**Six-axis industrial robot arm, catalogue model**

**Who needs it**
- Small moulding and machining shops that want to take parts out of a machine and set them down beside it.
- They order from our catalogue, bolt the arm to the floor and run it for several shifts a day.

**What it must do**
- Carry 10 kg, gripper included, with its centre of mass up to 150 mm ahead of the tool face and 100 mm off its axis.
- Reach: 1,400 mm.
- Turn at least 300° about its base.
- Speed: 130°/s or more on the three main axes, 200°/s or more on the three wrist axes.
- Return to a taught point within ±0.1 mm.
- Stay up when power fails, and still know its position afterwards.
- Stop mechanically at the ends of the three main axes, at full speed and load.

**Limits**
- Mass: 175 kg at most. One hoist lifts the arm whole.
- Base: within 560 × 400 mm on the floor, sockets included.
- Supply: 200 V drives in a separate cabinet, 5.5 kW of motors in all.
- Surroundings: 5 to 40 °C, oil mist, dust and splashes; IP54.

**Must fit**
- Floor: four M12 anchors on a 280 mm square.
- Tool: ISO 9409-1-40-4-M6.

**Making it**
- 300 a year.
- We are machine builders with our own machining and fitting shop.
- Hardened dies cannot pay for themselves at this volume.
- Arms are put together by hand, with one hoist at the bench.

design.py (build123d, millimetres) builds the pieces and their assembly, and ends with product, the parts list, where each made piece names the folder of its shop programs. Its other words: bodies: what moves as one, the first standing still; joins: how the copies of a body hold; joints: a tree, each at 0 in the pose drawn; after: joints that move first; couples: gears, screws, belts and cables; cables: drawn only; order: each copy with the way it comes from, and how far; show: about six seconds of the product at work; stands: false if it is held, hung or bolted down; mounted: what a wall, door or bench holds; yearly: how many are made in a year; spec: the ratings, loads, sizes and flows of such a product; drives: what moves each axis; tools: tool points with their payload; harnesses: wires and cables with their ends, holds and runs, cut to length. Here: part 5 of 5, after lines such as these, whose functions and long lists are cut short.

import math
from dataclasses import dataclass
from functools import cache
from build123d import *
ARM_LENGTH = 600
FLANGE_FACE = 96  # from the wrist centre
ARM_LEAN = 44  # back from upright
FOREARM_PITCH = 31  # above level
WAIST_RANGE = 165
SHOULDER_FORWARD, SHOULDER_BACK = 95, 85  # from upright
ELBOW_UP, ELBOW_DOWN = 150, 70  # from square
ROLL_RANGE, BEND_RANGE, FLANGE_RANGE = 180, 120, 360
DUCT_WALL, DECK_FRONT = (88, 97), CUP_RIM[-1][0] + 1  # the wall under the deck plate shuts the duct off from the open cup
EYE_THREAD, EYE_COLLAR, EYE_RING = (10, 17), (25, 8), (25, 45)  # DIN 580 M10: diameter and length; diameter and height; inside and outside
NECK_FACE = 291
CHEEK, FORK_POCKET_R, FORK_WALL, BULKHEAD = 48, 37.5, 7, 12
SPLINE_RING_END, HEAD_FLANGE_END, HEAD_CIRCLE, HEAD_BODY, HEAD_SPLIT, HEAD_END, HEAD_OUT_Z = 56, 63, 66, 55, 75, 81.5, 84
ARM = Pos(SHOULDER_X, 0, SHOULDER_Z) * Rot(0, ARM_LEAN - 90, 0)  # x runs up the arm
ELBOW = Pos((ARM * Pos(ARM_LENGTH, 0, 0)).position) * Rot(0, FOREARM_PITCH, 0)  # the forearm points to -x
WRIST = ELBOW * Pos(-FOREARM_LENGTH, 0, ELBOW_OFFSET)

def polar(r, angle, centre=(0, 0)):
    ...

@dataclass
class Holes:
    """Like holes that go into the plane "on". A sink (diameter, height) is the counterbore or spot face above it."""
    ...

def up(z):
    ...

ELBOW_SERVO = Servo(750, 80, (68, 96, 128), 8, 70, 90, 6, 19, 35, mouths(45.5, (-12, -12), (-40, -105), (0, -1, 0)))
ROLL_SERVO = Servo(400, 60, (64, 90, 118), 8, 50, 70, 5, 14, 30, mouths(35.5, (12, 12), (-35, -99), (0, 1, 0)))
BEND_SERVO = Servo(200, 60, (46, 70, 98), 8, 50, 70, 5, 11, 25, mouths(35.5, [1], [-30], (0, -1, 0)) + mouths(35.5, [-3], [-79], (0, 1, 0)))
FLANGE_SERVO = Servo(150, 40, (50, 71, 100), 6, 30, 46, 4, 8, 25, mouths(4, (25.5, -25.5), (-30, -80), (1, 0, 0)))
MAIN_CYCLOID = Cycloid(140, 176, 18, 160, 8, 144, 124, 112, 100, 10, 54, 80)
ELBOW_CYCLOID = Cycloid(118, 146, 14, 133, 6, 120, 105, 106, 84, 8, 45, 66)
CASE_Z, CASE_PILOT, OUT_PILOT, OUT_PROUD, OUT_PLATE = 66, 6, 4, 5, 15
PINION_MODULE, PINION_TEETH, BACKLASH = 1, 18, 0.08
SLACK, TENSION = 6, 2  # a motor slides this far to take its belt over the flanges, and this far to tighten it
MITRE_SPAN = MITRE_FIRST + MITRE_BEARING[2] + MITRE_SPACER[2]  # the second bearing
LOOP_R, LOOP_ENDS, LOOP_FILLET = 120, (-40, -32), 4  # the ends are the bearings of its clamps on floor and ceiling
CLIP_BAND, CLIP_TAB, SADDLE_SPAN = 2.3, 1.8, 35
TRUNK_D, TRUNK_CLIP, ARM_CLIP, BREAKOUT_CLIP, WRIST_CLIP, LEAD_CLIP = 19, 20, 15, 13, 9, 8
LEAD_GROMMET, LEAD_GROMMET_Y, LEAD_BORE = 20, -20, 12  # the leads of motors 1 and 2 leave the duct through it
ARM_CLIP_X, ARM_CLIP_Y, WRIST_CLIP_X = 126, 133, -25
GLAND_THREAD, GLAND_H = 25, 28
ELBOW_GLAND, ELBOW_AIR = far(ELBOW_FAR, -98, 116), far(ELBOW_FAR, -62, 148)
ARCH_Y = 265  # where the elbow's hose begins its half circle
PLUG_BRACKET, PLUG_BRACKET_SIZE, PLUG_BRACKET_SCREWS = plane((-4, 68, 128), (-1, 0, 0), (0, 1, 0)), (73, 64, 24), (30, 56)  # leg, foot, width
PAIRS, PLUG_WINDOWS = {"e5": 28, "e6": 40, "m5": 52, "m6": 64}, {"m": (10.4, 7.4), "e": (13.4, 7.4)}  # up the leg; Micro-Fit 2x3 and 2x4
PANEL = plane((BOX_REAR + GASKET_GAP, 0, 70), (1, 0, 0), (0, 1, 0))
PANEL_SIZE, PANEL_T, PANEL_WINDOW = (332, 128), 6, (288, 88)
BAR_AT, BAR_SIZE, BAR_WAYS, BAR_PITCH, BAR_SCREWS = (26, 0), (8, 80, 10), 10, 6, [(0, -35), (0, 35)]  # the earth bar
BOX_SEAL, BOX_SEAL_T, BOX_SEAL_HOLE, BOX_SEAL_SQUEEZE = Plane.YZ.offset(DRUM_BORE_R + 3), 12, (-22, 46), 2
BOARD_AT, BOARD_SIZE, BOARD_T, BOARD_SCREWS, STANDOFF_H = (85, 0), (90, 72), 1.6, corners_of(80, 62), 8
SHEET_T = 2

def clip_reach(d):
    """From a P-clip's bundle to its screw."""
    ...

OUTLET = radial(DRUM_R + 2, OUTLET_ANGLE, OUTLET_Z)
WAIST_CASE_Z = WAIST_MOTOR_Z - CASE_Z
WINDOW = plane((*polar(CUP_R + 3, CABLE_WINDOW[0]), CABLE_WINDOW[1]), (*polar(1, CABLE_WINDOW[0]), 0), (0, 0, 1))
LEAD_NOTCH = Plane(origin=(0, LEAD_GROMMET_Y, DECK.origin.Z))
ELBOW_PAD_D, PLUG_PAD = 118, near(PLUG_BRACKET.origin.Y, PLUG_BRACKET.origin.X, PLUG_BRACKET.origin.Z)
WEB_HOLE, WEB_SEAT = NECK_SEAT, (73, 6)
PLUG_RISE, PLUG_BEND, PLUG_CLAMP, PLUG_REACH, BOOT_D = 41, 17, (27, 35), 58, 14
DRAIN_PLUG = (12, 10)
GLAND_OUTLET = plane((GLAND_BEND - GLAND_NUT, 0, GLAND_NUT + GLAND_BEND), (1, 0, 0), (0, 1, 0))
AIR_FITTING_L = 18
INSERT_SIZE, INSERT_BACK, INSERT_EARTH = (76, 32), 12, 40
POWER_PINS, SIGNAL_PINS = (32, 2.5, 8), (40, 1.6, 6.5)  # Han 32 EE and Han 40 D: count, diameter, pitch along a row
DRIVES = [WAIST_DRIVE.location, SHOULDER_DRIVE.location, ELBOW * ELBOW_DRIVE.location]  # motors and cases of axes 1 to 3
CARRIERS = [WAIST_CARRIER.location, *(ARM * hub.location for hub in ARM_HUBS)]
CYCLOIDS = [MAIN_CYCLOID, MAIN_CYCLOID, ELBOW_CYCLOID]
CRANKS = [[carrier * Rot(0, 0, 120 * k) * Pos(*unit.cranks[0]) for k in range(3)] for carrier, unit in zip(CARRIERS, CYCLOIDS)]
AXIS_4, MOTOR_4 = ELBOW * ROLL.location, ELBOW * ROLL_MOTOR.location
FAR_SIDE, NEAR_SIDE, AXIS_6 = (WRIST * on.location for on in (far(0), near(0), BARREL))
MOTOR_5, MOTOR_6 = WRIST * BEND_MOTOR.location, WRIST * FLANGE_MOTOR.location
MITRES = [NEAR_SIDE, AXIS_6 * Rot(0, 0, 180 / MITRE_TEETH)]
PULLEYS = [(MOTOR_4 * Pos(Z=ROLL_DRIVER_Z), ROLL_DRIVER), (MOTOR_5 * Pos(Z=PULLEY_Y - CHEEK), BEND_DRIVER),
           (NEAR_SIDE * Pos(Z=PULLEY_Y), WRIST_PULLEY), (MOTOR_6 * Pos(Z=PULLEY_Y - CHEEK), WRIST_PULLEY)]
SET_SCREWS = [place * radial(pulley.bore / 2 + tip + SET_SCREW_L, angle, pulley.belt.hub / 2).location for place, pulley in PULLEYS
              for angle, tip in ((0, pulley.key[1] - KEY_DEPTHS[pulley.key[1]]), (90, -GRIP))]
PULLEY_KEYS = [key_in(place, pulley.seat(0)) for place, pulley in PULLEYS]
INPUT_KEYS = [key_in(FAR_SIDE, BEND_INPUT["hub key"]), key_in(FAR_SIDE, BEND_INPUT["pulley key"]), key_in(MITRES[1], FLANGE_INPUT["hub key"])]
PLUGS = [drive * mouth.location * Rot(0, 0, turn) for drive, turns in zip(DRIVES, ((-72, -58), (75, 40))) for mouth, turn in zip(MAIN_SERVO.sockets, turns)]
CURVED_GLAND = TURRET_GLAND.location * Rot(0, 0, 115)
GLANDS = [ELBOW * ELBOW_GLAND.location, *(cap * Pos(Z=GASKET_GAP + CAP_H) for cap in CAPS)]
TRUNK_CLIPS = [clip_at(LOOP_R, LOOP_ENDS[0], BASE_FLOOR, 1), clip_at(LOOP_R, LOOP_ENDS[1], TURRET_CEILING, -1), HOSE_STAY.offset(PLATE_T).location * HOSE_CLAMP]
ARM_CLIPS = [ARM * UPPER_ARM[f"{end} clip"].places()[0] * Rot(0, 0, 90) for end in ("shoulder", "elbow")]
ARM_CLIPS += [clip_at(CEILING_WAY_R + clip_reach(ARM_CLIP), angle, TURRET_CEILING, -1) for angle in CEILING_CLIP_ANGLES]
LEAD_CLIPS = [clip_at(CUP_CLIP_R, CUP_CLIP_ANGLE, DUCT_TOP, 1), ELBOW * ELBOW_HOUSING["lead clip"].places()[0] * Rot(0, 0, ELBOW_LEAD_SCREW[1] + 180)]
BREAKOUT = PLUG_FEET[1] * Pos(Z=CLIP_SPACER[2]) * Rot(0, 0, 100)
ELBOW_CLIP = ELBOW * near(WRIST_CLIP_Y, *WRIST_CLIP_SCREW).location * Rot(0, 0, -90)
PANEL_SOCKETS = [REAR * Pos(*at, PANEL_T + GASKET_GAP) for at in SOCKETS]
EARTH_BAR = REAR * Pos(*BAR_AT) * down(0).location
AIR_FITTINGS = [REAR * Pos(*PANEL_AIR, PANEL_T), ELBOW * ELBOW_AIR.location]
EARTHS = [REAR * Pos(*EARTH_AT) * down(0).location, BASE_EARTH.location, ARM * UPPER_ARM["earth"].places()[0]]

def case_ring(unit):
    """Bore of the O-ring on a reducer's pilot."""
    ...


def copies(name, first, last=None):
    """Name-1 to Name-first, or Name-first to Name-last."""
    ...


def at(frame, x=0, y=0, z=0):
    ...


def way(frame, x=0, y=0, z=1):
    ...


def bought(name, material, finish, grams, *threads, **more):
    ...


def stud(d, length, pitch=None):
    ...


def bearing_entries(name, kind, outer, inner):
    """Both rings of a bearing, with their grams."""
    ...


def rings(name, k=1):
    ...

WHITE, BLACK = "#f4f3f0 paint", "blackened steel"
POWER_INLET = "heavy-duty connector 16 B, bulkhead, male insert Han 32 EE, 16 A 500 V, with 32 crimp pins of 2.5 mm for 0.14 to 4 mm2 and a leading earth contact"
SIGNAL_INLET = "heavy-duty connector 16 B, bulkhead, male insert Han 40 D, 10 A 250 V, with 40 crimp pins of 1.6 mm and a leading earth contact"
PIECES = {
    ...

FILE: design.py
    "Cartridge shim": bought("shim ring 10 x 16 x 1, steel, DIN 988", "steel", "bright steel", 0.96),
    "Lid shim": bought("precision shim 9 x 12 x 0.5, steel", "steel", "bright steel", 0.2),
    "Wrist shim": bought("precision shim 40 x 44 x 0.5, steel", "steel", "bright steel", 1),
    "Bore circlip": bought("bore circlip DIN 472 22 x 1, groove 23 x 1.1", "spring steel", BLACK, 1.1, flexible=True),
    "Shaft circlip": bought("shaft circlip DIN 471 8 x 0.8, groove 7.6 x 0.9", "spring steel", BLACK, 0.2, flexible=True),
    "Mitre spacer": bought("hardened and ground sleeve IR 10 x 13 x 12.5", "bearing steel", "ground steel", 5.3),
    "End washer": bought("large or penny washer ISO7093 M4, 12 x 1, zinc steel", "steel", "zinc steel", 0.77),
    "Keeper washer": bought("large or penny washer ISO7093 M8, 24 x 2, zinc steel", "steel", "zinc steel", 6.2),
    "Neck dowel": bought("hardened dowel pin 6 m6 x 14, steel, ISO 8734", "steel", "ground steel", 3.1),
    "Key": bought("feather key GB/T 1096, round ends, 6 x 6 x 25", "steel C45", "bright steel", 7),
    "Pinion seal": bought("rotary shaft seal 35 x 52 x 7, type A, fkm", "rubber", "black rubber", 18),
    "Pinion washer": bought("bonded sealing washer M6, 6.7 x 10 x 1, steel with an fkm lip", "steel", "zinc steel", 0.3),
    "Nose seal": bought("rotary shaft seal 105 x 125 x 12, type A, fkm", "rubber", "black rubber", 80),
    "Wrist seal": bought("rotary shaft seal 40 x 47 x 4, type G, fkm", "rubber", "black rubber", 3),
    "Bend seal": bought("rotary shaft seal 55 x 63 x 5, type G, fkm", "rubber", "black rubber", 6),
    "Flange seal": bought("rotary shaft seal 30 x 37 x 4, type G, fkm", "rubber", "black rubber", 2.5),
    "Mitre seal": bought("rotary shaft seal 13 x 19 x 3, type G, fkm", "rubber", "black rubber", 1),
    "Rim seal": bought("axial lip seal 291 x 298 x 5, fkm", "rubber", "black rubber", 12),
    **bearing_entries("Nose", "deep groove ball bearing 61820, 100 x 125 x 13, 18.3 kN", 142, 165),
    **bearing_entries("Wrist", "deep groove ball bearing 61808-2RS C3, 40 x 52 x 7, 3.4 kN", 16, 17),
    **bearing_entries("Bend", "deep groove ball bearing 61811-2RS C3, 55 x 72 x 9, 8.1 kN", 40, 43),
    **bearing_entries("Mitre", "deep groove ball bearing 61900-2RS C3, 10 x 22 x 6, 1.3 kN", 5, 4),
    **bearing_entries("Lid", "deep groove ball bearing 689-2RS, 9 x 17 x 5, 0.67 kN", 2.4, 2),
    **bearing_entries("Bend nose", "deep groove ball bearing 688-2RS, 8 x 16 x 5, 0.59 kN", 2.2, 1.8),
    **bearing_entries("Flange nose", "deep groove ball bearing 685-2RS, 5 x 11 x 5, 0.28 kN", 1.1, 0.8),
    **bearing_entries("Flange", "crossed roller bearing 25 x 41 x 8, split outer ring, 3.83 kN", 29, 21),
    **{f"{size} case O-ring": {"bought": f"ORING {case_ring(unit):g}x2"} for size, unit in (("Main", MAIN_CYCLOID), ("Elbow", ELBOW_CYCLOID))},
    **{f"{size} carrier O-ring": {"bought": f"ORING {unit.face_ring}x2"} for size, unit in (("Main", MAIN_CYCLOID), ("Elbow", ELBOW_CYCLOID))},
    "Earth bar": bought("earth terminal bar, brass, 10 ways to 6 mm2", "brass", "brass", 46),
    "Drain plug": bought("taper screw plug DIN906 M12x1.5, steel, hexagon socket 6", "steel", BLACK, 7, stud(*DRAIN_PLUG, 1.5)),
    "Earth lock washer": bought("spring lock washer M5, DIN 127 B, 5.1 x 9.2 x 1.2", "spring steel", "zinc steel", 0.4),
    "Grease plug": bought("screw plug DIN908 M8x1, steel, hexagon socket 4", "steel", BLACK, 5, stud(8, 8, 1)),
    "Eye bolt": bought("eye bolt DIN580 M10, 230 kg, steel C15E, zinc-plated", "forged steel C15E", "zinc steel", 93, stud(*EYE_THREAD)),
    "Conduit gland": bought("conduit gland M25x1.5 with strain relief, for a 21 mm hose", "PA6", "black plastic", 22, stud(GLAND_THREAD, 8, 1.5)),
    "Curved gland": bought("conduit gland M25x1.5, curved 90 degrees, swivelling, with strain relief, for a 21 mm hose", "PA6", "black plastic", 34,
                           stud(GLAND_THREAD, 8, 1.5)),
    **{name: bought(f"cushioned cable clamp DIN 3016, {d} mm, with an M5 eye", "zinc steel", "zinc steel", grams)
       for name, d, grams in (("Arm clip", ARM_CLIP, 8), ("Breakout clip", BREAKOUT_CLIP, 7), ("Elbow clip", WRIST_CLIP, 6), ("Lead clip", LEAD_CLIP, 6))},
    "Trunk clip": bought(f"saddle cable clamp with split rubber insert, {TRUNK_CLIP} mm, for two M4", "zinc steel", "zinc steel", 14),
    "Clip spacer": bought("round spacer 5.3 x 10 x 20, aluminium", "aluminium", "aluminium", 3),
    "Lead grommet": bought("split square cable grommet 20 x 20, for 12 mm", "rubber", "black rubber", 5),
    "Window grommet": bought("rubber sleeve grommet for a 25 mm hole, 10 mm wall", "rubber", "black rubber", 3),
    "Cable bush": bought("slit rubber cable grommet 24 x 10", "rubber", "black rubber", 5),
    "Web plug": bought(f"blind rubber grommet {WEB_HOLE} mm", "rubber", "white rubber", 16),
    "Air fitting": bought("bulkhead push-in fitting for 6 mm hose, M14x1", "brass", "nickel", 25, stud(14, AIR_FITTING_L, 1)),
    "Socket housing": bought(POWER_INLET, "aluminium", "grey paint", 160),
    "Socket insert": bought(POWER_INLET, "PC", "light grey plastic", 100),
    "Signal socket housing": bought(SIGNAL_INLET, "aluminium", "grey paint", 160),
    "Signal socket insert": bought(SIGNAL_INLET, "PC", "light grey plastic", 80),
    "Standoff": bought("hexagon standoff M3 x 8, male and female, brass", "brass", "brass", 2, stud(3, PANEL_T),
                       *Holes("thread", up(STANDOFF_H), [(0, 0)], 3, 6, "tap").threads()),
}

MAIN_AXES = ["waist", "shoulder", "elbow"]
MOTORS = ["Main motor-1", "Main motor-2", "Elbow motor-1", "Roll motor-1", "Bend motor-1", "Flange motor-1"]
BRAKES, ENCODERS, SHAFTS = ([name.replace("motor", part) for name in MOTORS] for part in ("brake", "encoder", "motor shaft"))
SERVOS = [list(parts) for parts in zip(MOTORS, BRAKES, ENCODERS, SHAFTS)]
CASES = ["Main reducer case-1", "Main reducer case-2", "Elbow reducer case-1"]
OUTPUTS = ["Main reducer carrier-1", "Main reducer carrier-2", "Elbow reducer carrier-1"]
CRANK_GEARS = [copies("Main crank gear", 3), copies("Main crank gear", 4, 6), copies("Elbow crank gear", 3)]
CASE_RINGS = ["Main case O-ring-1", "Main case O-ring-2", "Elbow case O-ring-1"]
FACE_RINGS = ["Main carrier O-ring-1", "Main carrier O-ring-2", "Elbow carrier O-ring-1"]
ON_MITRE_SHAFT = ["Mitre gear", "Mitre key", "Mitre shim", "End washer", "End screw"]

BODIES = {
    "base": ["Base-1"],

    "turret": ["Turret-1", "Deck plate-1", *copies("Deck screw", 4), "Motor guard-1", *copies("Motor guard screw", 2), *copies("Eye bolt", 3),
               *copies("Stop buffer", 2), *copies("Buffer screw", 2), *MOTORS[:2], *BRAKES[:2], *ENCODERS[:2],
               *copies("Main motor screw", 8), *copies("Angled plug", 4), *copies("Plug boot", 4), *copies("Blanking screw", 2), "Guard stud-1", "Guard nut-1",
               *copies("Pinion seal", 2), *CASES[:2], *CASE_RINGS[:2], *copies("Main case screw", 24), *copies("Grease plug", 4),
               "Curved gland-1", "Window grommet-1", "Lead grommet-1", "Deck gasket-1", *copies("Trunk clip", 2, 3), *copies("Trunk clip screw", 3, 6),
               *copies("Arm clip", 3, 4), "Lead clip-1", *copies("Clip screw", 3, 5), "Hose stay-1", *copies("Hose stay screw", 2)],
    "upper arm": ["Upper arm-1", *OUTPUTS[1:], *FACE_RINGS[1:], *copies("Main carrier screw", 10, 18), *copies("Elbow carrier screw", 9),
                  "Shoulder clamp ring-1", "Elbow clamp ring-1",
                  *copies("Arm gasket", 2), *copies("Arm cover", 2), *copies("Arm cover screw", 12), *copies("Conduit gland", 2, 3),
                  *copies("Arm clip", 2), *copies("Clip screw", 2), *copies("Grease plug", 8, 9), "Earth lock washer-3", "Earth screw-3"],
    "elbow housing": ["Elbow housing-1", "Elbow gasket-1", "Elbow cover-1", *copies("Elbow cover screw", 5), *MOTORS[2:4], *BRAKES[2:4], *ENCODERS[2:4],
                      *copies("Elbow motor screw", 4), *copies("Stop buffer", 3, 4), *copies("Buffer screw", 3, 4),
                      CASES[2], CASE_RINGS[2], *copies("Elbow case screw", 12), "Pinion seal-3", *copies("Grease plug", 5, 6),
                      "Roll reducer housing-1", *copies("Roll reducer screw", 12), "Roll motor bracket-1", *copies("Roll bracket screw", 2),
                      "Roll motor plate-1", *copies("Roll motor screw", 4), *copies("Roll plate screw", 2), *copies("Roll plate washer", 2),
                      "Roll belt-1", "Nose bearing outer ring-1", "Nose seal-1", "Conduit gland-1", "Air fitting-2",
                      "Elbow clip-1", "Lead clip-2", *copies("Clip screw", 6, 7), "Clip stay-1", "Stay screw-1",
                      "Plug bracket-1", "Plug bracket screw-1", "Clip spacer-1", "Breakout clip-1", "Breakout screw-1"],
    "forearm": ["Fork-1", "Forearm cone-1", "Roll reducer output-1", "Nose bearing inner ring-1", "Roll hub-1", *copies("Roll hub screw", 12), "Guard tube-1",
                *copies("Guard tube screw", 3), *copies("Cone screw", 8), *copies("Fork screw", 8), *copies("Fork washer", 8), "Web plug-1", "Cable bush-1", *copies("Fork gasket", 2),
                *copies("Fork cover", 2), *copies("Fork cover screw", 24), *MOTORS[4:], *BRAKES[4:], *ENCODERS[4:], "Bend motor plate-1", "Flange motor plate-1",
                *copies("Belt motor screw", 4), *copies("Belt motor nut", 4), *copies("Flange motor screw", 4), *copies("Flange motor nut", 4),
                *copies("Motor plate screw", 8), "Bend belt-1", "Flange belt-1", "Neck dowel-1",
                "Bend reducer housing-1", "Bend circular spline-1", "Bend reducer lid-1", *copies("Bend reducer screw", 12), "Lid bearing outer ring-1",
                "Bend bearing inner ring-1", "Wrist bearing inner ring-1", "Wrist shim-1", "Wrist sleeve-1", *copies("Sleeve screw", 4),
                *copies("Mitre bearing outer ring", 2), "Mitre seal-1"],
    "wrist": ["Wrist body-1", "Bend reducer output-1", *copies("Bend output screw", 8), "Grease plug-7", "Grease plug-10", "Wrist seal-1", "Bend seal-1",
              *(f"{name} bearing outer ring-1" for name in ("Wrist", "Bend", "Bend nose", "Flange")),
              "Cartridge-1", *copies("Cartridge screw", 4), "Mitre bearing outer ring-3", "Bore circlip-1",
              "Flange circular spline-1", *copies("Spline screw", 12), "Spline ring-1", "Flange reducer housing-1", *copies("Flange reducer screw", 8),
              "Bearing cap-1", *copies("Bearing cap screw", 12), "Flange seal-1"],
    "tool": ["Tool flange-1", "Flange reducer output-1", *copies("Tool flange screw", 6), "Output hub-1", "Flange bearing inner ring-1", "Flange nose bearing outer ring-1"],
    **{f"{axis} rotor": [SHAFTS[k], f"Key-{k + 1}", f"Pinion-{k + 1}", f"Pinion washer-{k + 1}", f"Pinion screw-{k + 1}"] for k, axis in enumerate(MAIN_AXES)},
    **{f"{axis} crank {n + 1}": [gear] for axis, gears in zip(MAIN_AXES, CRANK_GEARS) for n, gear in enumerate(gears)},
    "roll input": ["Roll reducer input-1", "Roll pulley-1", *copies("Roll pulley screw", 6)],
    "roll rotor": [SHAFTS[3], "Roll motor pulley-1", "Roll motor key-1", *copies("Set screw", 2)],
    "bend input": ["Bend reducer input-1", "Bend wave generator-1", "Bend input pulley-1", *copies("Input key", 2), "Lid shim-1", "Lid bearing inner ring-1",
                   "Bend nose bearing inner ring-1", "End washer-3", "Pulley end screw-1"],
    "bend rotor": [SHAFTS[4], "Bend motor pulley-1", "Bend motor key-1", *copies("Set screw", 3, 4)],
    "cross shaft": ["Mitre shaft-1", *(f"{name}-1" for name in ON_MITRE_SHAFT), "Mitre spacer-1", *copies("Mitre bearing inner ring", 2),
                    "Wrist pulley-1", "Wrist pulley key-1", *copies("Set screw", 5, 6)],
    "flange input": ["Flange input shaft-1", *(f"{name}-2" for name in ON_MITRE_SHAFT), "Cartridge shim-1", "Mitre bearing inner ring-3",
                     "Wave generator-1", "Input key-3", "Shaft circlip-1", "Flange nose bearing inner ring-1"],
    "flange rotor": [SHAFTS[5], "Wrist pulley-2", "Wrist pulley key-2", *copies("Set screw", 7, 8)],
}


def hinge(name, link, frame, moves=None, limits=None):
    return {"name": name, "type": "hinge", "on": link, "moves": moves or name, "at": at(frame), "axis": way(frame), **({"range": limits} if limits else {})}


ELBOW_POSE = FOREARM_PITCH - ARM_LEAN  # up from square
# The ranges are the controller's; on axes 1 to 3 the stops are met about 3 degrees beyond them.
# The shoulder's forward range ends early enough for the elbow to clear a flat floor while the buffer is squeezed.
JOINTS = [
    hinge("waist", "base", Pos(Z=WAIST_CASE_Z), "turret", [-WAIST_RANGE, WAIST_RANGE]),
    hinge("shoulder", "turret", DRIVES[1] * Pos(Z=CASE_Z), "upper arm", [-SHOULDER_FORWARD - ARM_LEAN, SHOULDER_BACK - ARM_LEAN]),
    hinge("elbow", "upper arm", DRIVES[2] * Pos(Z=CASE_Z), "elbow housing", [-ELBOW_DOWN - ELBOW_POSE, ELBOW_UP - ELBOW_POSE]),
    hinge("roll", "elbow housing", AXIS_4, "forearm", [-ROLL_RANGE, ROLL_RANGE]),
    hinge("bend", "forearm", FAR_SIDE, "wrist", [-BEND_RANGE, BEND_RANGE]),
    hinge("flange", "wrist", AXIS_6 * Pos(Z=HEAD_END), "tool", [-FLANGE_RANGE, FLANGE_RANGE]),
    *(hinge(f"{axis} rotor", link, drive) for axis, link, drive in zip(MAIN_AXES, ("turret", "turret", "elbow housing"), DRIVES)),
    *(hinge(f"{axis} crank {n + 1}", link, crank * Pos(Z=CASE_Z)) for axis, link, cranks in zip(MAIN_AXES, ("base", "upper arm", "upper arm"), CRANKS)
      for n, crank in enumerate(cranks)),
    hinge("roll input", "elbow housing", AXIS_4),
    hinge("roll rotor", "elbow housing", MOTOR_4),
    hinge("bend input", "forearm", FAR_SIDE * Pos(Z=CHEEK)),
    hinge("bend rotor", "forearm", MOTOR_5),
    hinge("cross shaft", "wrist", NEAR_SIDE * Pos(Z=MITRE_SPAN)),  # it runs in the forearm's sleeve; its turn is counted from the wrist
    hinge("flange input", "wrist", AXIS_6 * Pos(Z=MITRE_SPAN)),
    hinge("flange rotor", "forearm", MOTOR_6),
]

CYCLOID_RATIO, ROLL_RATIO, BEND_RATIO, FLANGE_RATIO = 121, 80, 80, 50
COUPLES = []
for k, (axis, sense) in enumerate(zip(MAIN_AXES, (1, 1, -1))):  # sense: how the carrier turns in its case, about the motor's shaft
    pins = (CYCLOID_RATIO - 1) * PINION_TEETH / CYCLOIDS[k].crank_teeth
    COUPLES += [{"follows": f"{axis} crank {n + 1}", "drive": axis, "ratio": -sense * pins, "between": [gear, CASES[k] if k != 1 else OUTPUTS[k]], "unit": True}
                for n, gear in enumerate(CRANK_GEARS[k])]
    COUPLES.append({"follows": f"{axis} rotor", "drive": f"{axis} crank 1", "ratio": -CYCLOID_RATIO / pins, "between": [f"Pinion-{k + 1}", CRANK_GEARS[k][0]]})
COUPLES += [
    {"follows": "roll input", "drive": "roll", "ratio": -ROLL_RATIO, "between": ["Roll reducer input-1", "Roll reducer output-1"], "unit": True},
    {"follows": "roll rotor", "drive": "roll input", "between": ["Roll motor pulley-1", "Roll pulley-1"], "belt": "Roll belt-1"},
    {"follows": "bend input", "drive": "bend", "ratio": -BEND_RATIO, "between": ["Bend wave generator-1", "Bend reducer output-1"], "unit": True},
    {"follows": "bend rotor", "drive": "bend input", "between": ["Bend motor pulley-1", "Bend input pulley-1"], "belt": "Bend belt-1"},
    {"follows": "flange input", "drive": "flange", "ratio": -FLANGE_RATIO, "between": ["Wave generator-1", "Flange reducer output-1"], "unit": True},
    {"follows": "cross shaft", "drive": "flange input", "ratio": -1, "between": ["Mitre gear-1", "Mitre gear-2"]},
    {"follows": "flange rotor", "drive": "cross shaft", "between": ["Wrist pulley-2", "Wrist pulley-1"], "belt": "Flange belt-1"},
]

JOINS = [[a, b, "press"] for a, b in [
    ("Pinion seal-1", "Turret-1"), ("Pinion seal-2", "Turret-1"), ("Pinion seal-3", "Elbow housing-1"), ("Nose seal-1", "Elbow housing-1"),
    ("Nose bearing inner ring-1", "Roll hub-1"), ("Wrist bearing outer ring-1", "Wrist body-1"),
    ("Bend bearing outer ring-1", "Wrist body-1"), ("Bend nose bearing outer ring-1", "Wrist body-1"), ("Flange nose bearing outer ring-1", "Output hub-1"),
    *zip(copies("Mitre bearing inner ring", 3), ("Mitre shaft-1", "Mitre shaft-1", "Flange input shaft-1")),
    ("Wrist seal-1", "Wrist body-1"), ("Bend seal-1", "Wrist body-1"), ("Mitre seal-1", "Wrist sleeve-1"), ("Flange seal-1", "Bearing cap-1"),
    ("Neck dowel-1", "Forearm cone-1"), ("Web plug-1", "Fork-1"), ("Cable bush-1", "Forearm cone-1"), ("Window grommet-1", "Turret-1"), ("Lead grommet-1", "Turret-1"),
    *zip(copies("Plug boot", 4), copies("Angled plug", 4)), ("Rim seal-1", "Base-1")]] + [[name, "Base-1", "glue"] for name in ("Loop liner-1", "Box seal-1")]


# ---------------------------------------------------------------- order of assembly
UP, DOWN, NEAR, FAR, BEHIND, INSIDE = [0, 0, 1], [0, 0, -1], [0, -1, 0], [0, 1, 0], [1, 0, 0], [-1, 0, 0]
FRONT, BACK = way(AXIS_4), way(AXIS_4, z=-1)


def along(direction, length):
    return [length * v for v in direction]


def put(names, direction=None, travel=60):
    return {"put": [names] if isinstance(names, str) else names, **({"from": direction, "travel": travel} if direction else {})}


def group(name, direction, travel, *steps):
    return [{"group": name, "steps": list(steps)}, put(f"@{name}", direction, travel)]


def reducer_steps(k):
    out, back = way(DRIVES[k]), way(DRIVES[k], z=-1)
    return group(f"reducer {k + 1}", out, 80, put([CASES[k], OUTPUTS[k], *CRANK_GEARS[k]]), put(CASE_RINGS[k], back, 20), put(FACE_RINGS[k], out, 20))


def motor_steps(k):
    out = way(DRIVES[k])
    return group(f"motor {k + 1}", way(DRIVES[k], z=-1), 220, put(SERVOS[k]), put(f"Key-{k + 1}", way(CARRIERS[k], 1, 0, 0), 20),
                 put(f"Pinion-{k + 1}", out), put(f"Pinion washer-{k + 1}", out), put(f"Pinion screw-{k + 1}", out))


def pulley_steps(k, name, key):
    return [put(key, way(PULLEY_KEYS[k]), 10), put(name, way(PULLEYS[k][0]), 30), *(put(f"Set screw-{n + 1}", way(SET_SCREWS[n]), 8) for n in (2 * k, 2 * k + 1))]


def gear_steps(k):
    back, n = way(MITRES[k], z=-1), k + 1
    return [put(f"Mitre shim-{n}", back, 30), put(f"Mitre key-{n}", way(MITRES[k], 1, 0, 0), 10),
            *(put(f"{name}-{n}", back, 30) for name in ("Mitre gear", "End washer", "End screw"))]


def belted(motor, belt, screws, side):
    """The motor goes in at the slack end of its slots, takes its belt, and is pulled back and screwed down."""
    return [{"put": [f"@{motor}"], "path": [along(FRONT, SLACK), along(side, 140)]}, {"put": [belt], "in_place": "wound"}, put(screws, side)]


# Axes 4 to 6 are built, wired and tried on the bench, as one unit with reducer 3.
FOREARM_UNIT = [
    put("Elbow housing-1"), put(["Pinion seal-3", *copies("Grease plug", 5, 6)], NEAR, 140),
    *reducer_steps(2), put([*copies("Elbow case screw", 12), *copies("Stop buffer", 3, 4), "Air fitting-2", "Conduit gland-1"], FAR),
    put(copies("Buffer screw", 3, 4), FAR), put("Plug bracket-1", NEAR, 190), put("Plug bracket screw-1", NEAR, 190),
    *group("reducer 4", FRONT, 120, put(["Roll reducer housing-1", "Roll reducer output-1", "Roll reducer input-1"]),
           put("Roll pulley-1", BACK), put(copies("Roll pulley screw", 6), BACK)),
    put(copies("Roll reducer screw", 12), FRONT),
    *group("hub", FRONT, 60, put("Roll hub-1"), put(["Nose bearing outer ring-1", "Nose bearing inner ring-1"], BACK)),
    put(copies("Roll hub screw", 12), FRONT), put("Nose seal-1", FRONT),
    # motor 4 goes in behind its place with the belt on its pulley; as it comes forward, the belt slides onto the flangeless pulley of the reducer
    {"group": "motor 4", "steps": [put(SERVOS[3]), put("Roll motor plate-1", FRONT), put(copies("Roll motor screw", 4), BACK),
                                   *pulley_steps(0, "Roll motor pulley-1", "Roll motor key-1"), {"put": ["Roll belt-1"], "in_place": "wound"}]},
    {"put": ["@motor 4"], "path": [along(BACK, 15), along(way(ELBOW), -12.5), along(NEAR, 140)]},
    put("Roll motor bracket-1", NEAR), put(copies("Roll bracket screw", 2), NEAR), put(copies("Roll plate washer", 2), FRONT), put(copies("Roll plate screw", 2), FRONT),
    put("Guard tube-1", FRONT, 120), put(copies("Guard tube screw", 3), FRONT),
    put("Forearm cone-1", FRONT), put([*copies("Cone screw", 8), "Neck dowel-1"], FRONT, 140),
    put("Cable bush-1", FRONT), put("Fork-1", FRONT), put(copies("Fork washer", 8), FRONT, 230), put(copies("Fork screw", 8), FRONT, 230), put("Web plug-1", FRONT),
    {"group": "wrist clip", "steps": [put("Clip stay-1"), put("Elbow clip-1", NEAR), put("Clip screw-7", NEAR)]},
    {"put": ["@wrist clip"], "path": [along(NEAR, 6), along(way(ELBOW), -42), along(NEAR, 130)]}, put("Stay screw-1", NEAR, 140),
    *group("wrist body", FRONT, 120, put("Wrist body-1"), put("Wrist seal-1", NEAR), put(rings("Wrist"), NEAR), put("Bend seal-1", FAR), put(rings("Bend"), FAR),
           put(rings("Bend nose"), FAR), put("Grease plug-7", way(WRIST, z=-1)), put("Grease plug-10", way(WRIST))),
    put("Bend reducer housing-1", FAR), put("Bend reducer output-1", FAR), put(copies("Bend output screw", 8), FAR), put("Bend circular spline-1", FAR),
    *group("input 5", FAR, 60, put("Bend reducer input-1"), put("Input key-1", way(INPUT_KEYS[0]), 10), put("Bend wave generator-1", FAR), put("Lid shim-1", FAR),
           put(rings("Lid"), FAR), put("Bend reducer lid-1", FAR), put("Input key-2", way(INPUT_KEYS[1]), 10),
           *(put(name, FAR, 30) for name in ("Bend input pulley-1", "End washer-3", "Pulley end screw-1"))),
    put(copies("Bend reducer screw", 12), FAR),
    # each bearing of the mitre gears is pressed on by its inner ring, while its outer ring is free or slides into the housing
    *group("sleeve", NEAR, 80, put("Wrist sleeve-1"), put(["Mitre seal-1", "Wrist shim-1"], FAR, 20),
           *group("mitre shaft", NEAR, 60, put("Mitre shaft-1"), put(rings("Mitre", 2), FAR), put("Mitre spacer-1", FAR)), put(rings("Mitre", 1), FAR, 30),
           *gear_steps(0), *pulley_steps(2, "Wrist pulley-1", "Wrist pulley key-1")),
    put(copies("Sleeve screw", 4), NEAR),
    *group("cartridge", FRONT, 60, put("Cartridge-1"), *group("input 6", FRONT, 40, put("Flange input shaft-1"), put(rings("Mitre", 3), BACK)),
           put("Bore circlip-1", FRONT), put("Cartridge shim-1", BACK, 30), *gear_steps(1)),
    put(copies("Cartridge screw", 4), FRONT), {"put": ["Input key-3"], "path": [along(way(INPUT_KEYS[2]), 5), along(FRONT, 40)]},
    put("Wave generator-1", FRONT), put("Shaft circlip-1", FRONT),
    # the head is built with its cup in mesh, and is pushed over the wave generator while that is turned slowly
    *group("head", FRONT, 60, put("Flange reducer housing-1"), put(rings("Flange"), FRONT), put("Bearing cap-1", FRONT),
           put([*copies("Bearing cap screw", 12), "Flange seal-1"], FRONT), put("Tool flange-1", FRONT),
           *group("output hub", BACK, 40, put("Output hub-1"), put(rings("Flange nose"), BACK)),
           put("Flange reducer output-1", BACK), put(copies("Tool flange screw", 6), BACK),
           put("Spline ring-1", BACK), put("Flange circular spline-1", BACK), put(copies("Spline screw", 12), BACK)),
    put(copies("Flange reducer screw", 8), FRONT),
    {"group": "motor 5", "steps": [put(SERVOS[4]), put("Bend motor plate-1", FAR), put(copies("Belt motor screw", 4), NEAR),
                                   put(copies("Belt motor nut", 4), FAR), *pulley_steps(1, "Bend motor pulley-1", "Bend motor key-1")]},
    *belted("motor 5", "Bend belt-1", copies("Motor plate screw", 4), FAR),
    {"group": "motor 6", "steps": [put(SERVOS[5]), put("Flange motor plate-1", NEAR), put(copies("Flange motor screw", 4), FAR),
                                   put(copies("Flange motor nut", 4), NEAR), *pulley_steps(3, "Wrist pulley-2", "Wrist pulley key-2")]},
    *belted("motor 6", "Flange belt-1", copies("Motor plate screw", 5, 8), NEAR),
]
ORDER = [
    put("Base-1"), put("Drain plug-1", way(OUTLET.location), 20), put("Loop liner-1", UP, 170),
    *group("waist stop", UP, 140, put("Stop lever-1"), put(copies("Waist buffer", 2), UP)), put(copies("Keeper washer", 2), UP), put(copies("Keeper screw", 2), UP),
    put(["Loop shelf-1", "Rim seal-1"], UP), put(copies("Shelf screw", 3), UP),
    # The trunk is clamped to the floor of the open drum. Its loop reaches the turret, which lies on its side next to the base: there the
    # wires are led through gland and duct and clamped under the open ceiling. The side window shows how the loop settles as the turret comes down.
    put("Trunk clip-1", UP, 170), put(copies("Trunk clip screw", 2), UP, 170),
    *group("turret", UP, 120,
           put("Turret-1"), put("Pinion seal-1", UP, 170), put("Pinion seal-2", NEAR), put("Window grommet-1", way(WINDOW.location), 20),
           *reducer_steps(0), put(copies("Main case screw", 12), DOWN),
           *reducer_steps(1), put([*copies("Main case screw", 13, 24), *copies("Stop buffer", 2)], FAR),
           put(copies("Buffer screw", 2), FAR), put([*copies("Eye bolt", 3), *copies("Blanking screw", 2)], UP), put("Curved gland-1", way(CURVED_GLAND)),
           put(["Trunk clip-2", *copies("Arm clip", 3, 4)], DOWN, 110), put([*copies("Trunk clip screw", 3, 4), *copies("Clip screw", 3, 4)], DOWN, 110)),
    put(copies("Main carrier screw", 9), DOWN, 120),
    put(["Lead grommet-1", "Lead clip-1"], UP), put(["Deck gasket-1", "Clip screw-5"], UP), put("Deck plate-1", UP), put(copies("Deck screw", 4), UP),
    put("Motor guard-1", UP, 170), put([*copies("Motor guard screw", 2), *copies("Grease plug", 2)], UP, 170), put(copies("Grease plug", 3, 4), NEAR),
    *motor_steps(0), put(copies("Main motor screw", 4), UP, 170), put("Guard stud-1", FAR, 15), put("Guard nut-1", NEAR, 10),
    *motor_steps(1), put(copies("Main motor screw", 5, 8), NEAR, 170),
    put("Upper arm-1", FAR), put("Shoulder clamp ring-1", FAR), put([*copies("Main carrier screw", 10, 18), *copies("Grease plug", 8, 9)], FAR),
    *group("forearm unit", NEAR, 60, *FOREARM_UNIT), put("Elbow clamp ring-1", FAR), put(copies("Elbow carrier screw", 9), FAR),
    *(step for k, place in enumerate(PLUGS, 1)
      for step in group(f"plug {k}", way(place), 12, put(f"Angled plug-{k}"), put(f"Plug boot-{k}", way(place, 1, 0, 0), 20))),
    # the small plugs go through glands, covers and arm one by one; the covers hang on the harness until its clips are shut
    put([*copies("Arm clip", 2), "Earth lock washer-3"], FAR), put([*copies("Clip screw", 2), "Earth screw-3"], FAR), put(copies("Arm gasket", 2), FAR),
    *(step for k, name in enumerate(copies("Conduit gland", 2, 3), 1) for step in group(f"arm cover {k}", FAR, 60, put(f"Arm cover-{k}"), put(name, FAR))),
    put([*copies("Arm cover screw", 12), "Hose stay-1"], FAR), put([*copies("Hose stay screw", 2), "Trunk clip-3"], FAR), put(copies("Trunk clip screw", 5, 6), FAR),
    # the forearm hangs in its sling until motor 3 is in, whose empty place lets a hand reach the clips and the plug bracket
    put(["Clip spacer-1", "Lead clip-2"], NEAR, 190), {"put": ["Breakout clip-1"], "path": [along(NEAR, 54), along(way(ELBOW), -110), along(NEAR, 130)]},
    put(["Breakout screw-1", "Clip screw-6"], NEAR, 190), *motor_steps(2), put(copies("Elbow motor screw", 4), NEAR, 150),
    {"put": ["Box seal-1"], "turn": {"at": at(BOX_SEAL.location, 0, PANEL.origin.Z, BOX_SEAL_T / 2), "axis": FAR, "angle": 55}, "from": BEHIND, "travel": 200},
    put(["Panel gasket-1", "Earth lock washer-2"], BEHIND), put("Earth screw-2", BEHIND),
    *group("panel", BEHIND, 60,
           put("Connector panel-1"), put(copies("Socket gasket", 2), BEHIND),
           put(["Socket housing-1", "Socket insert-1"], BEHIND), put(["Signal socket housing-1", "Signal socket insert-1"], BEHIND),
           put([*copies("Socket screw", 8), "Air fitting-1"], BEHIND), put([*copies("Standoff", 4), "Earth lock washer-1", "Earth bar-1"], INSIDE),
           put(["Battery board-1", "Earth screw-1", *copies("Earth bar screw", 2)], INSIDE), put(copies("Board screw", 4), INSIDE)),
    put(copies("Panel screw", 8), BEHIND),
    put(["Side gasket-1", "Elbow gasket-1", "Fork gasket-1"], NEAR), put(["Side plate-1", "Elbow cover-1", "Fork cover-1"], NEAR),
    put([*copies("Side plate screw", 4), *copies("Elbow cover screw", 5), *copies("Fork cover screw", 12)], NEAR),
    put("Fork gasket-2", FAR), put("Fork cover-2", FAR), put(copies("Fork cover screw", 13, 24), FAR),
    put("Rating plate-1", UP), put(copies("Rating plate screw", 4), UP, 10),
    *({"put": copies(name, first, first + 1), "path": [[0, 0, 50], [0, side * 100, 0]]}
      for name in ("Anchor washer", "Anchor screw") for first, side in ((1, -1), (3, 1))),
]

# ---------------------------------------------------------------- harness
# Supply rails, all from the cabinet, which also holds the two-channel stop circuit that cuts the drives and drops the brakes:
#   U, V, W of motors 1 to 6   200 V from one servo drive each: 11, 11, 4.1, 2.6, 1.6 and 1.6 A, three times that at peak;
#                              power socket (lower, 16 A 500 V) to each motor's power plug
#   PE                         from the power socket's leading earth contact to the earth bar; from there to each motor, and to the panel, the base
#                              and the upper arm on screws of their own; turret, elbow and forearm take it from their motors, bolted to bare faces
#   brakes 1 to 6              24 V from each drive's brake output: 0.8, 0.8, 0.4, 0.3, 0.3 and 0.3 A; the same socket and plugs
#   encoders 1 to 6            5 V, 0.1 A and a serial pair to each drive's feedback input; signal socket (upper), one cable of three twisted pairs each
#   encoder screens            from each encoder's case over a contact in every plug to the signal socket, and on to earth at the drives
#   encoder backup             3.6 V, under 1 mA, from J1 of the battery board to the signal socket, and on as the third pair inside each screen
#   tool air                   6 bar, from the panel to the outlet on the elbow
MOTOR_WIRES = [(14, 11, 22, 0.8), (14, 11, 22, 0.8), (20, 4.1, 24, 0.4), (22, 2.6, 24, 0.3), (22, 1.6, 24, 0.3), (22, 1.6, 24, 0.3)]  # AWG and amps: phase, brake
SMALL_PLUGS = {"m": "Micro-Fit 2x3", "e": "Micro-Fit 2x4"}
ENDS = {
    **{name: {"on": f"{unit} housing-1", "drawn": f"{unit} insert-1", "by": f"heavy-duty {pins[0]}", "amps": amps, "keyed": "coding pins",
              "at": at(place, z=-INSERT_BACK), "out": INSIDE}
       for place, (name, unit, pins, amps) in zip(PANEL_SOCKETS, (("power", "Socket", POWER_PINS, 16), ("signal", "Signal socket", SIGNAL_PINS, 10)))},
    "pe": {"on": "Socket insert-1", "by": "ferrule", "at": at(PANEL_SOCKETS[0], INSERT_EARTH, 0, -INSERT_BACK), "out": INSIDE},
    "bar": {"on": "Earth bar-1", "by": "ferrule", "at": at(EARTH_BAR, z=BAR_SIZE[2]), "out": INSIDE, "row": UP, "pitch": BAR_PITCH},
    "cells": {"board": "Battery board-1", "ref": "J1"},
    **{f"earth{k + 1}": {"on": f"Earth screw-{k + 1}", "by": "ring M5", "at": at(place), "out": out, "row": way(place)}
       for k, (place, out) in enumerate(zip(EARTHS, (NEAR, UP, way(ARM, -1, 0, 0))))},
    **{name: {"on": f"Air fitting-{k + 1}", "by": "fitting", "at": at(AIR_FITTINGS[k], z=-AIR_FITTING_L), "out": way(AIR_FITTINGS[k], z=-1)}
       for k, name in enumerate(("inlet", "outlet"))},
    **{name: {"on": (MOTORS, ENCODERS)[k % 2][k // 2], "drawn": f"Angled plug-{k + 1}", "by": ("M23 6", "M23 9")[k % 2], "keyed": "insert keyway",
              "fitted_in_place": k > 1, "at": at(PLUGS[k], PLUG_CLAMP[0], 0, PLUG_RISE), "out": way(PLUGS[k], 1, 0, 0)}
       for k, name in enumerate(("m1", "e1", "m2", "e2"))},
    **{f"{kind}{n}": {"on": parts[n - 1], "by": SMALL_PLUGS[kind], "keyed": "coded housings", "at": at(frame * mouth.location), "out": way(frame * mouth.location),
                      "row": way(frame)}
       for n, frame, motor in ((3, DRIVES[2], ELBOW_SERVO), (4, MOTOR_4, ROLL_SERVO), (5, MOTOR_5, BEND_SERVO), (6, MOTOR_6, FLANGE_SERVO))
       for kind, parts, mouth in zip("me", (MOTORS, ENCODERS), motor.sockets)},
}
ENDS["earth3"]["after"] = "Earth screw-3"
WRIST_ENDS = {name: ENDS.pop(name) for name in PAIRS}
for name, height in PAIRS.items():
    half = {"on": "Plug bracket-1", "by": SMALL_PLUGS[name[0]], "keyed": "coded housings", "at": at(ELBOW * PLUG_BRACKET.location, -height, 0, SHEET_T / 2), "row": way(ELBOW)}
    ENDS[f"to_{name}"] = {**half, "out": FRONT, "mates": f"Wrist.to_{name}"}
    WRIST_ENDS[f"to_{name}"] = {**half, "out": BACK, "mates": f"Arm.to_{name}"}


def motor_wires(n, starts, plug):
    """Phases, earth and brake of motor n, from six pins to a plug."""
    gauge, amps, brake_gauge, brake_amps = MOTOR_WIRES[n - 1]
    cores = [(f"U{n}", gauge, "red", amps), (f"V{n}", gauge, "white", amps), (f"W{n}", gauge, "black", amps), ("PE", gauge, "green-yellow", 0),
             (f"BRAKE{n}+", brake_gauge, "yellow", brake_amps), (f"BRAKE{n}-", brake_gauge, "blue", brake_amps)]
    return [[net, starts[k], f"{plug}.{k + 1}", f"AWG{awg} PTFE 600 V {colour}", load] for k, (net, awg, colour, load) in enumerate(cores)]


def encoder_lead(n, housing, pins, plug):
    """Three twisted pairs and the drain wire of their screen, from seven pins of a housing to a plug."""
    cores = ((f"ENC{n}_5V", "red", 0.1), (f"ENC{n}_0V", "black", 0.1), (f"ENC{n}_SD", "blue", 0.01), (f"ENC{n}_NSD", "violet", 0.01),
             ("VBAT", "orange", 0.001), ("GND", "brown", 0.001), ("SCREEN", "drain", 0))
    return {"kind": "3x2x0.14 twisted pair screened robot cable", "d": 4.6, "from": housing, "to": plug,
            "cores": [[net, str(pins[k]), str(k + 1), colour, load] for k, (net, colour, load) in enumerate(cores)]}


WIRES = [["PE", f"bar.{k}", f"{end}.1", f"AWG{gauge} PTFE green-yellow"] for k, (end, gauge) in enumerate((("pe", 14), ("earth1", 14), ("earth2", 14), ("earth3", 16)), 1)]
LEADS, WRIST_WIRES, WRIST_LEADS = [{"kind": "PU hose 6x4", "d": 6, "from": "inlet", "to": "outlet"}], [], []
for n in range(1, 7):
    motor, encoder = f"m{n}", f"e{n}"
    if n >= 5:
        WRIST_WIRES += motor_wires(n, [f"to_{motor}.{k}" for k in range(1, 7)], motor)
        WRIST_LEADS.append(encoder_lead(n, f"to_{encoder}", range(1, 8), encoder))
        motor, encoder = f"to_{motor}", f"to_{encoder}"
    feeds = [f"power.{5 * n - k}" for k in range(4, -1, -1)]
    WIRES += motor_wires(n, [*feeds[:3], f"bar.{4 + n}", *feeds[3:]], motor)
    WIRES += [[net, f"cells.{2 * n - k}", f"signal.{6 * n - k}", f"AWG26 PTFE {colour}", 0.001] for k, net, colour in ((1, "VBAT", "orange"), (0, "GND", "brown"))]
    LEADS.append(encoder_lead(n, "signal", [*range(6 * n - 5, 6 * n + 1), 37 + (n - 1) // 2], encoder))


def clipped(name, frame, d, screw):
    return {"by": name, "at": at(frame, -clip_reach(d), 0, d / 2 + CLIP_BAND), "along": way(frame, 0, 1, 0), "after": screw}


def gripped(name, gland):
    return {"by": name, "at": at(gland, z=GLAND_H - 7), "along": way(gland)}


HOLDS = {
    "box": {"at": at(BOX_SEAL.location, *BOX_SEAL_HOLE, 31), "along": INSIDE},
    "seal": {"by": "Box seal-1", "at": at(BOX_SEAL.location, *BOX_SEAL_HOLE, BOX_SEAL_T / 2), "along": INSIDE},
    **{name: {"by": f"Trunk clip-{k}", "at": at(place, z=TRUNK_CLIP / 2 + CLIP_BAND), "along": way(place, 0, 1, 0), "after": f"Trunk clip screw-{2 * k}"}
       for k, (name, place) in enumerate(zip(("floor", "ceiling", "stay"), TRUNK_CLIPS), 1)},
    "duct": {"at": [113, -37, 189], "along": [0.2, 1, 0]},
    "grommet": {"by": "Lead grommet-1", "at": at(LEAD_NOTCH.location, sum(DUCT_WALL) / 2, 0, -LEAD_GROMMET / 2), "along": INSIDE, "after": "Lead grommet-1"},
    "cup": clipped("Lead clip-1", LEAD_CLIPS[0], LEAD_CLIP, "Clip screw-5"),
    **{name: gripped(f"Conduit gland-{k}", place) for k, (name, place) in enumerate(zip(("gland", "shoulder", "axis3"), GLANDS), 1)},
    "curve1": gripped("Curved gland-1", CURVED_GLAND * GLAND_OUTLET.location),
    **{name: clipped(f"Arm clip-{k}", place, ARM_CLIP, f"Clip screw-{k}") for k, (name, place) in enumerate(zip(("arm1", "arm2", "ledge1", "ledge2"), ARM_CLIPS), 1)},
    "elbow": clipped("Breakout clip-1", BREAKOUT, BREAKOUT_CLIP, "Breakout screw-1"),
    "motor3": clipped("Lead clip-2", LEAD_CLIPS[1], LEAD_CLIP, "Clip screw-6"),
}
WRIST_HOLDS = {
    "roll": clipped("Elbow clip-1", ELBOW_CLIP, WRIST_CLIP, "Stay screw-1"),
    "neck": {"by": "Cable bush-1", "at": at(WRIST, NECK_FACE), "along": FRONT},
}


def loop(angle, z):
    """A point of the rolling loop, so many degrees round the pedestal from its clips."""
    return [*(round(v, 1) for v in polar(LOOP_R + 9, sum(LOOP_ENDS) / 2 - angle)), z]


def arch(angle):
    """A point of the half circle in which the elbow's hose turns from axis 3 to the elbow's gland."""
    x, _, z = ELBOW_GLAND.origin
    share, rise = polar(0.5, 180 - angle, (0.5, 0))
    return at(ELBOW, share * x, ARCH_Y + rise * math.hypot(x, z), share * z)


def covered(cover, *via):
    return {"via": list(via), "cover": cover}


RUNS = [
    # slack in the rear box lets the panel come out, with the cells on it
    covered("braid", "power", 230, [205, -85, 50], "box"), covered("braid", "signal", 230, [205, -85, 92], "box"),
    covered("braid", "cells", 240, [245, 40, 100], "signal"),
    covered("braid", "bar", 220, [232, 72, 60], "box"), ["pe", 95, "bar"], ["earth1", 70, "bar"],
    ["earth2", 170, "box"], ["inlet", 200, [235, 50, 105], "box"],
    # outside the rear box, the elbow and the fork, every wire lies in a closed, oil-proof sleeve
    covered("sleeve", "box", 25, "seal", 92, "floor"),
    covered("sleeve 20", "floor", 740, loop(75, 29), loop(146, 108), loop(75, 188), "ceiling"),
    covered("sleeve", "ceiling", 29, "duct", 92, "ledge1", 84, "ledge2", 149, at(CURVED_GLAND, z=-10), at(CURVED_GLAND, 8, 0, 27), "curve1"),
    covered("sleeve", "duct", 100, [121, -14, 204], [121, -12, 228], "grommet"),
    covered("sleeve", "grommet", 196, [66, -32, 253], [60, -56, 274], [88, -90, 273], "m1"),
    covered("sleeve", "grommet", 176, [66, -28, 256], [64, -50, 280], [84, -70, 305], "e1"),
    covered("sleeve", "grommet", 100, [64, -34, 250], [46, -55, 258], "cup"),
    covered("sleeve", "cup", 204, [-42, -56, 258], [-62, -34, 249], [-85, -24, 247], "m2"),
    covered("sleeve", "cup", 241, [-42, -56, 265], [-60, -32, 257], [-85, -24, 255], "e2"),
    covered("sleeve 20", "curve1", 95, "stay", 570, [66, 225, 385], [30, 330, 410], [-75, 378, 390], [-165, 325, 365], "shoulder"),
    covered("sleeve", "shoulder", 172, at(GLANDS[1]), at(ARM, 40, 160), "arm1", 355, "arm2"),
    covered("sleeve", "arm2", 100, at(ARM, ARM_LENGTH - ARM_CLIP_X - 52, 141, -16), "earth3"),
    covered("sleeve", "arm2", 172, at(ARM, ARM_LENGTH - 40, 160), at(GLANDS[2]), "axis3"),
    covered("sleeve 20", "axis3", 445, *(arch(angle) for angle in range(0, 181, 30)), "gland"),
    covered("braid", "gland", 90, "elbow"),
    ["gland", 130, at(ELBOW, -80, 38, 134), "outlet"],
    covered("sleeve", "elbow", 120, at(ELBOW, -8, 20, 100), "motor3"),
    covered("sleeve", "motor3", 75, "m3"), covered("sleeve", "motor3", 148, at(ELBOW, 58, -40, 58), "e3"),
    ["elbow", 100, at(ELBOW, -40, 5, 112), "m4"], ["elbow", 118, at(ELBOW, -5, -5, 111), "e4"],
    *(["elbow", length, f"to_{name}"] for name, length in zip(PAIRS, (47, 48, 55, 65))),
]

WRIST_RUNS = [
    *([f"to_{name}", length, at(ELBOW, 40, (PLUG_PAD.origin.Y - PAIRS[name]) / 2, 100), "roll"] for name, length in zip(PAIRS, (150, 146, 142, 138))),
    # the slack of the twisted run lies in one open turn inside the cone
    covered("braid", "roll", 415, at(AXIS_4), at(AXIS_4, z=45), at(AXIS_4, 34, 0, 85), at(AXIS_4, 0, 42, 105), at(AXIS_4, -32, 0, 120), "neck"),
    ["neck", 161, at(WRIST, 225, 18, 27), at(WRIST, 185, 18, 29), "m5"], ["neck", 155, at(WRIST, 225, -22, -27), at(WRIST, 188, -30, -28), "e5"],
    ["neck", 102, "m6"], ["neck", 88, "e6"],
]

DRIVE_RATINGS = {"waist": (490, 1200, 150), "shoulder": (500, 1200, 150), "elbow": (165, 410, 170),
                 "roll": (45, 90, 300), "bend": (34, 70, 300), "flange": (16, 34, 500)}  # N m rated and peak, degrees a second

product = {
    "name": "Six-axis industrial robot arm, 10 kg, 1,400 mm",
    "yearly": 300,
    "pieces": PIECES,
    "bodies": BODIES,
    "joins": JOINS,
    "joints": JOINTS,
    "couples": COUPLES,
    "drives": [{"joint": joint, "by": [motor, shaft], "rated": rated, "peak": peak, "speed": speed, "brake": True, **({"with": "bend"} if joint == "flange" else {})}
               for (joint, (rated, peak, speed)), motor, shaft in zip(DRIVE_RATINGS.items(), MOTORS, SHAFTS)],
    "tools": [{"on": "Tool flange-1", "at": at(AXIS_6, z=FLANGE_FACE), "payload_kg": 10}],
    "harnesses": [{"name": "Arm", "after": "Shelf screw-3", "ends": ENDS, "holds": HOLDS, "runs": RUNS, "wires": WIRES, "cables": LEADS},
                  {"name": "Wrist", "after": "Cable bush-1", "ends": WRIST_ENDS, "holds": WRIST_HOLDS, "runs": WRIST_RUNS, "wires": WRIST_WIRES, "cables": WRIST_LEADS}],
    "order": ORDER,
    "show": [
        {"move": {"waist": -85, "shoulder": -60, "elbow": 20, "bend": -80}, "seconds": 1.3},
        {"move": {"shoulder": -85, "elbow": 28, "bend": -64, "flange": 90}, "seconds": 0.8},
        {"move": {"shoulder": -45, "elbow": 15, "roll": 90, "bend": -45}, "seconds": 0.8},
        {"move": {"waist": 85, "roll": 0, "bend": -90, "flange": -180}, "seconds": 1.6},
        {"move": {"shoulder": -80, "elbow": 10, "bend": -51}, "seconds": 0.8},
        {"move": {"waist": 0, "shoulder": 0, "elbow": 0, "bend": 0, "flange": 0}, "seconds": 1.3},
    ],
    "stands": False,
    "mounted": ["Base-1", *copies("Anchor screw", 4)],
    # Drum, rear box, elbow and fork are closed against splash, and the first two drain what leaks in. The cup and the slotted upper arm
    # are open: they drain in every pose, and hold only a sealed motor, plated steel and sleeved wires.
    "spec": {"grams": 155000, "volts": 200, "watts": 5500, "ip": 54, "mates": [["Tool flange-1", "PCD 40"], ["Base-1", "holes 280"]]},
}
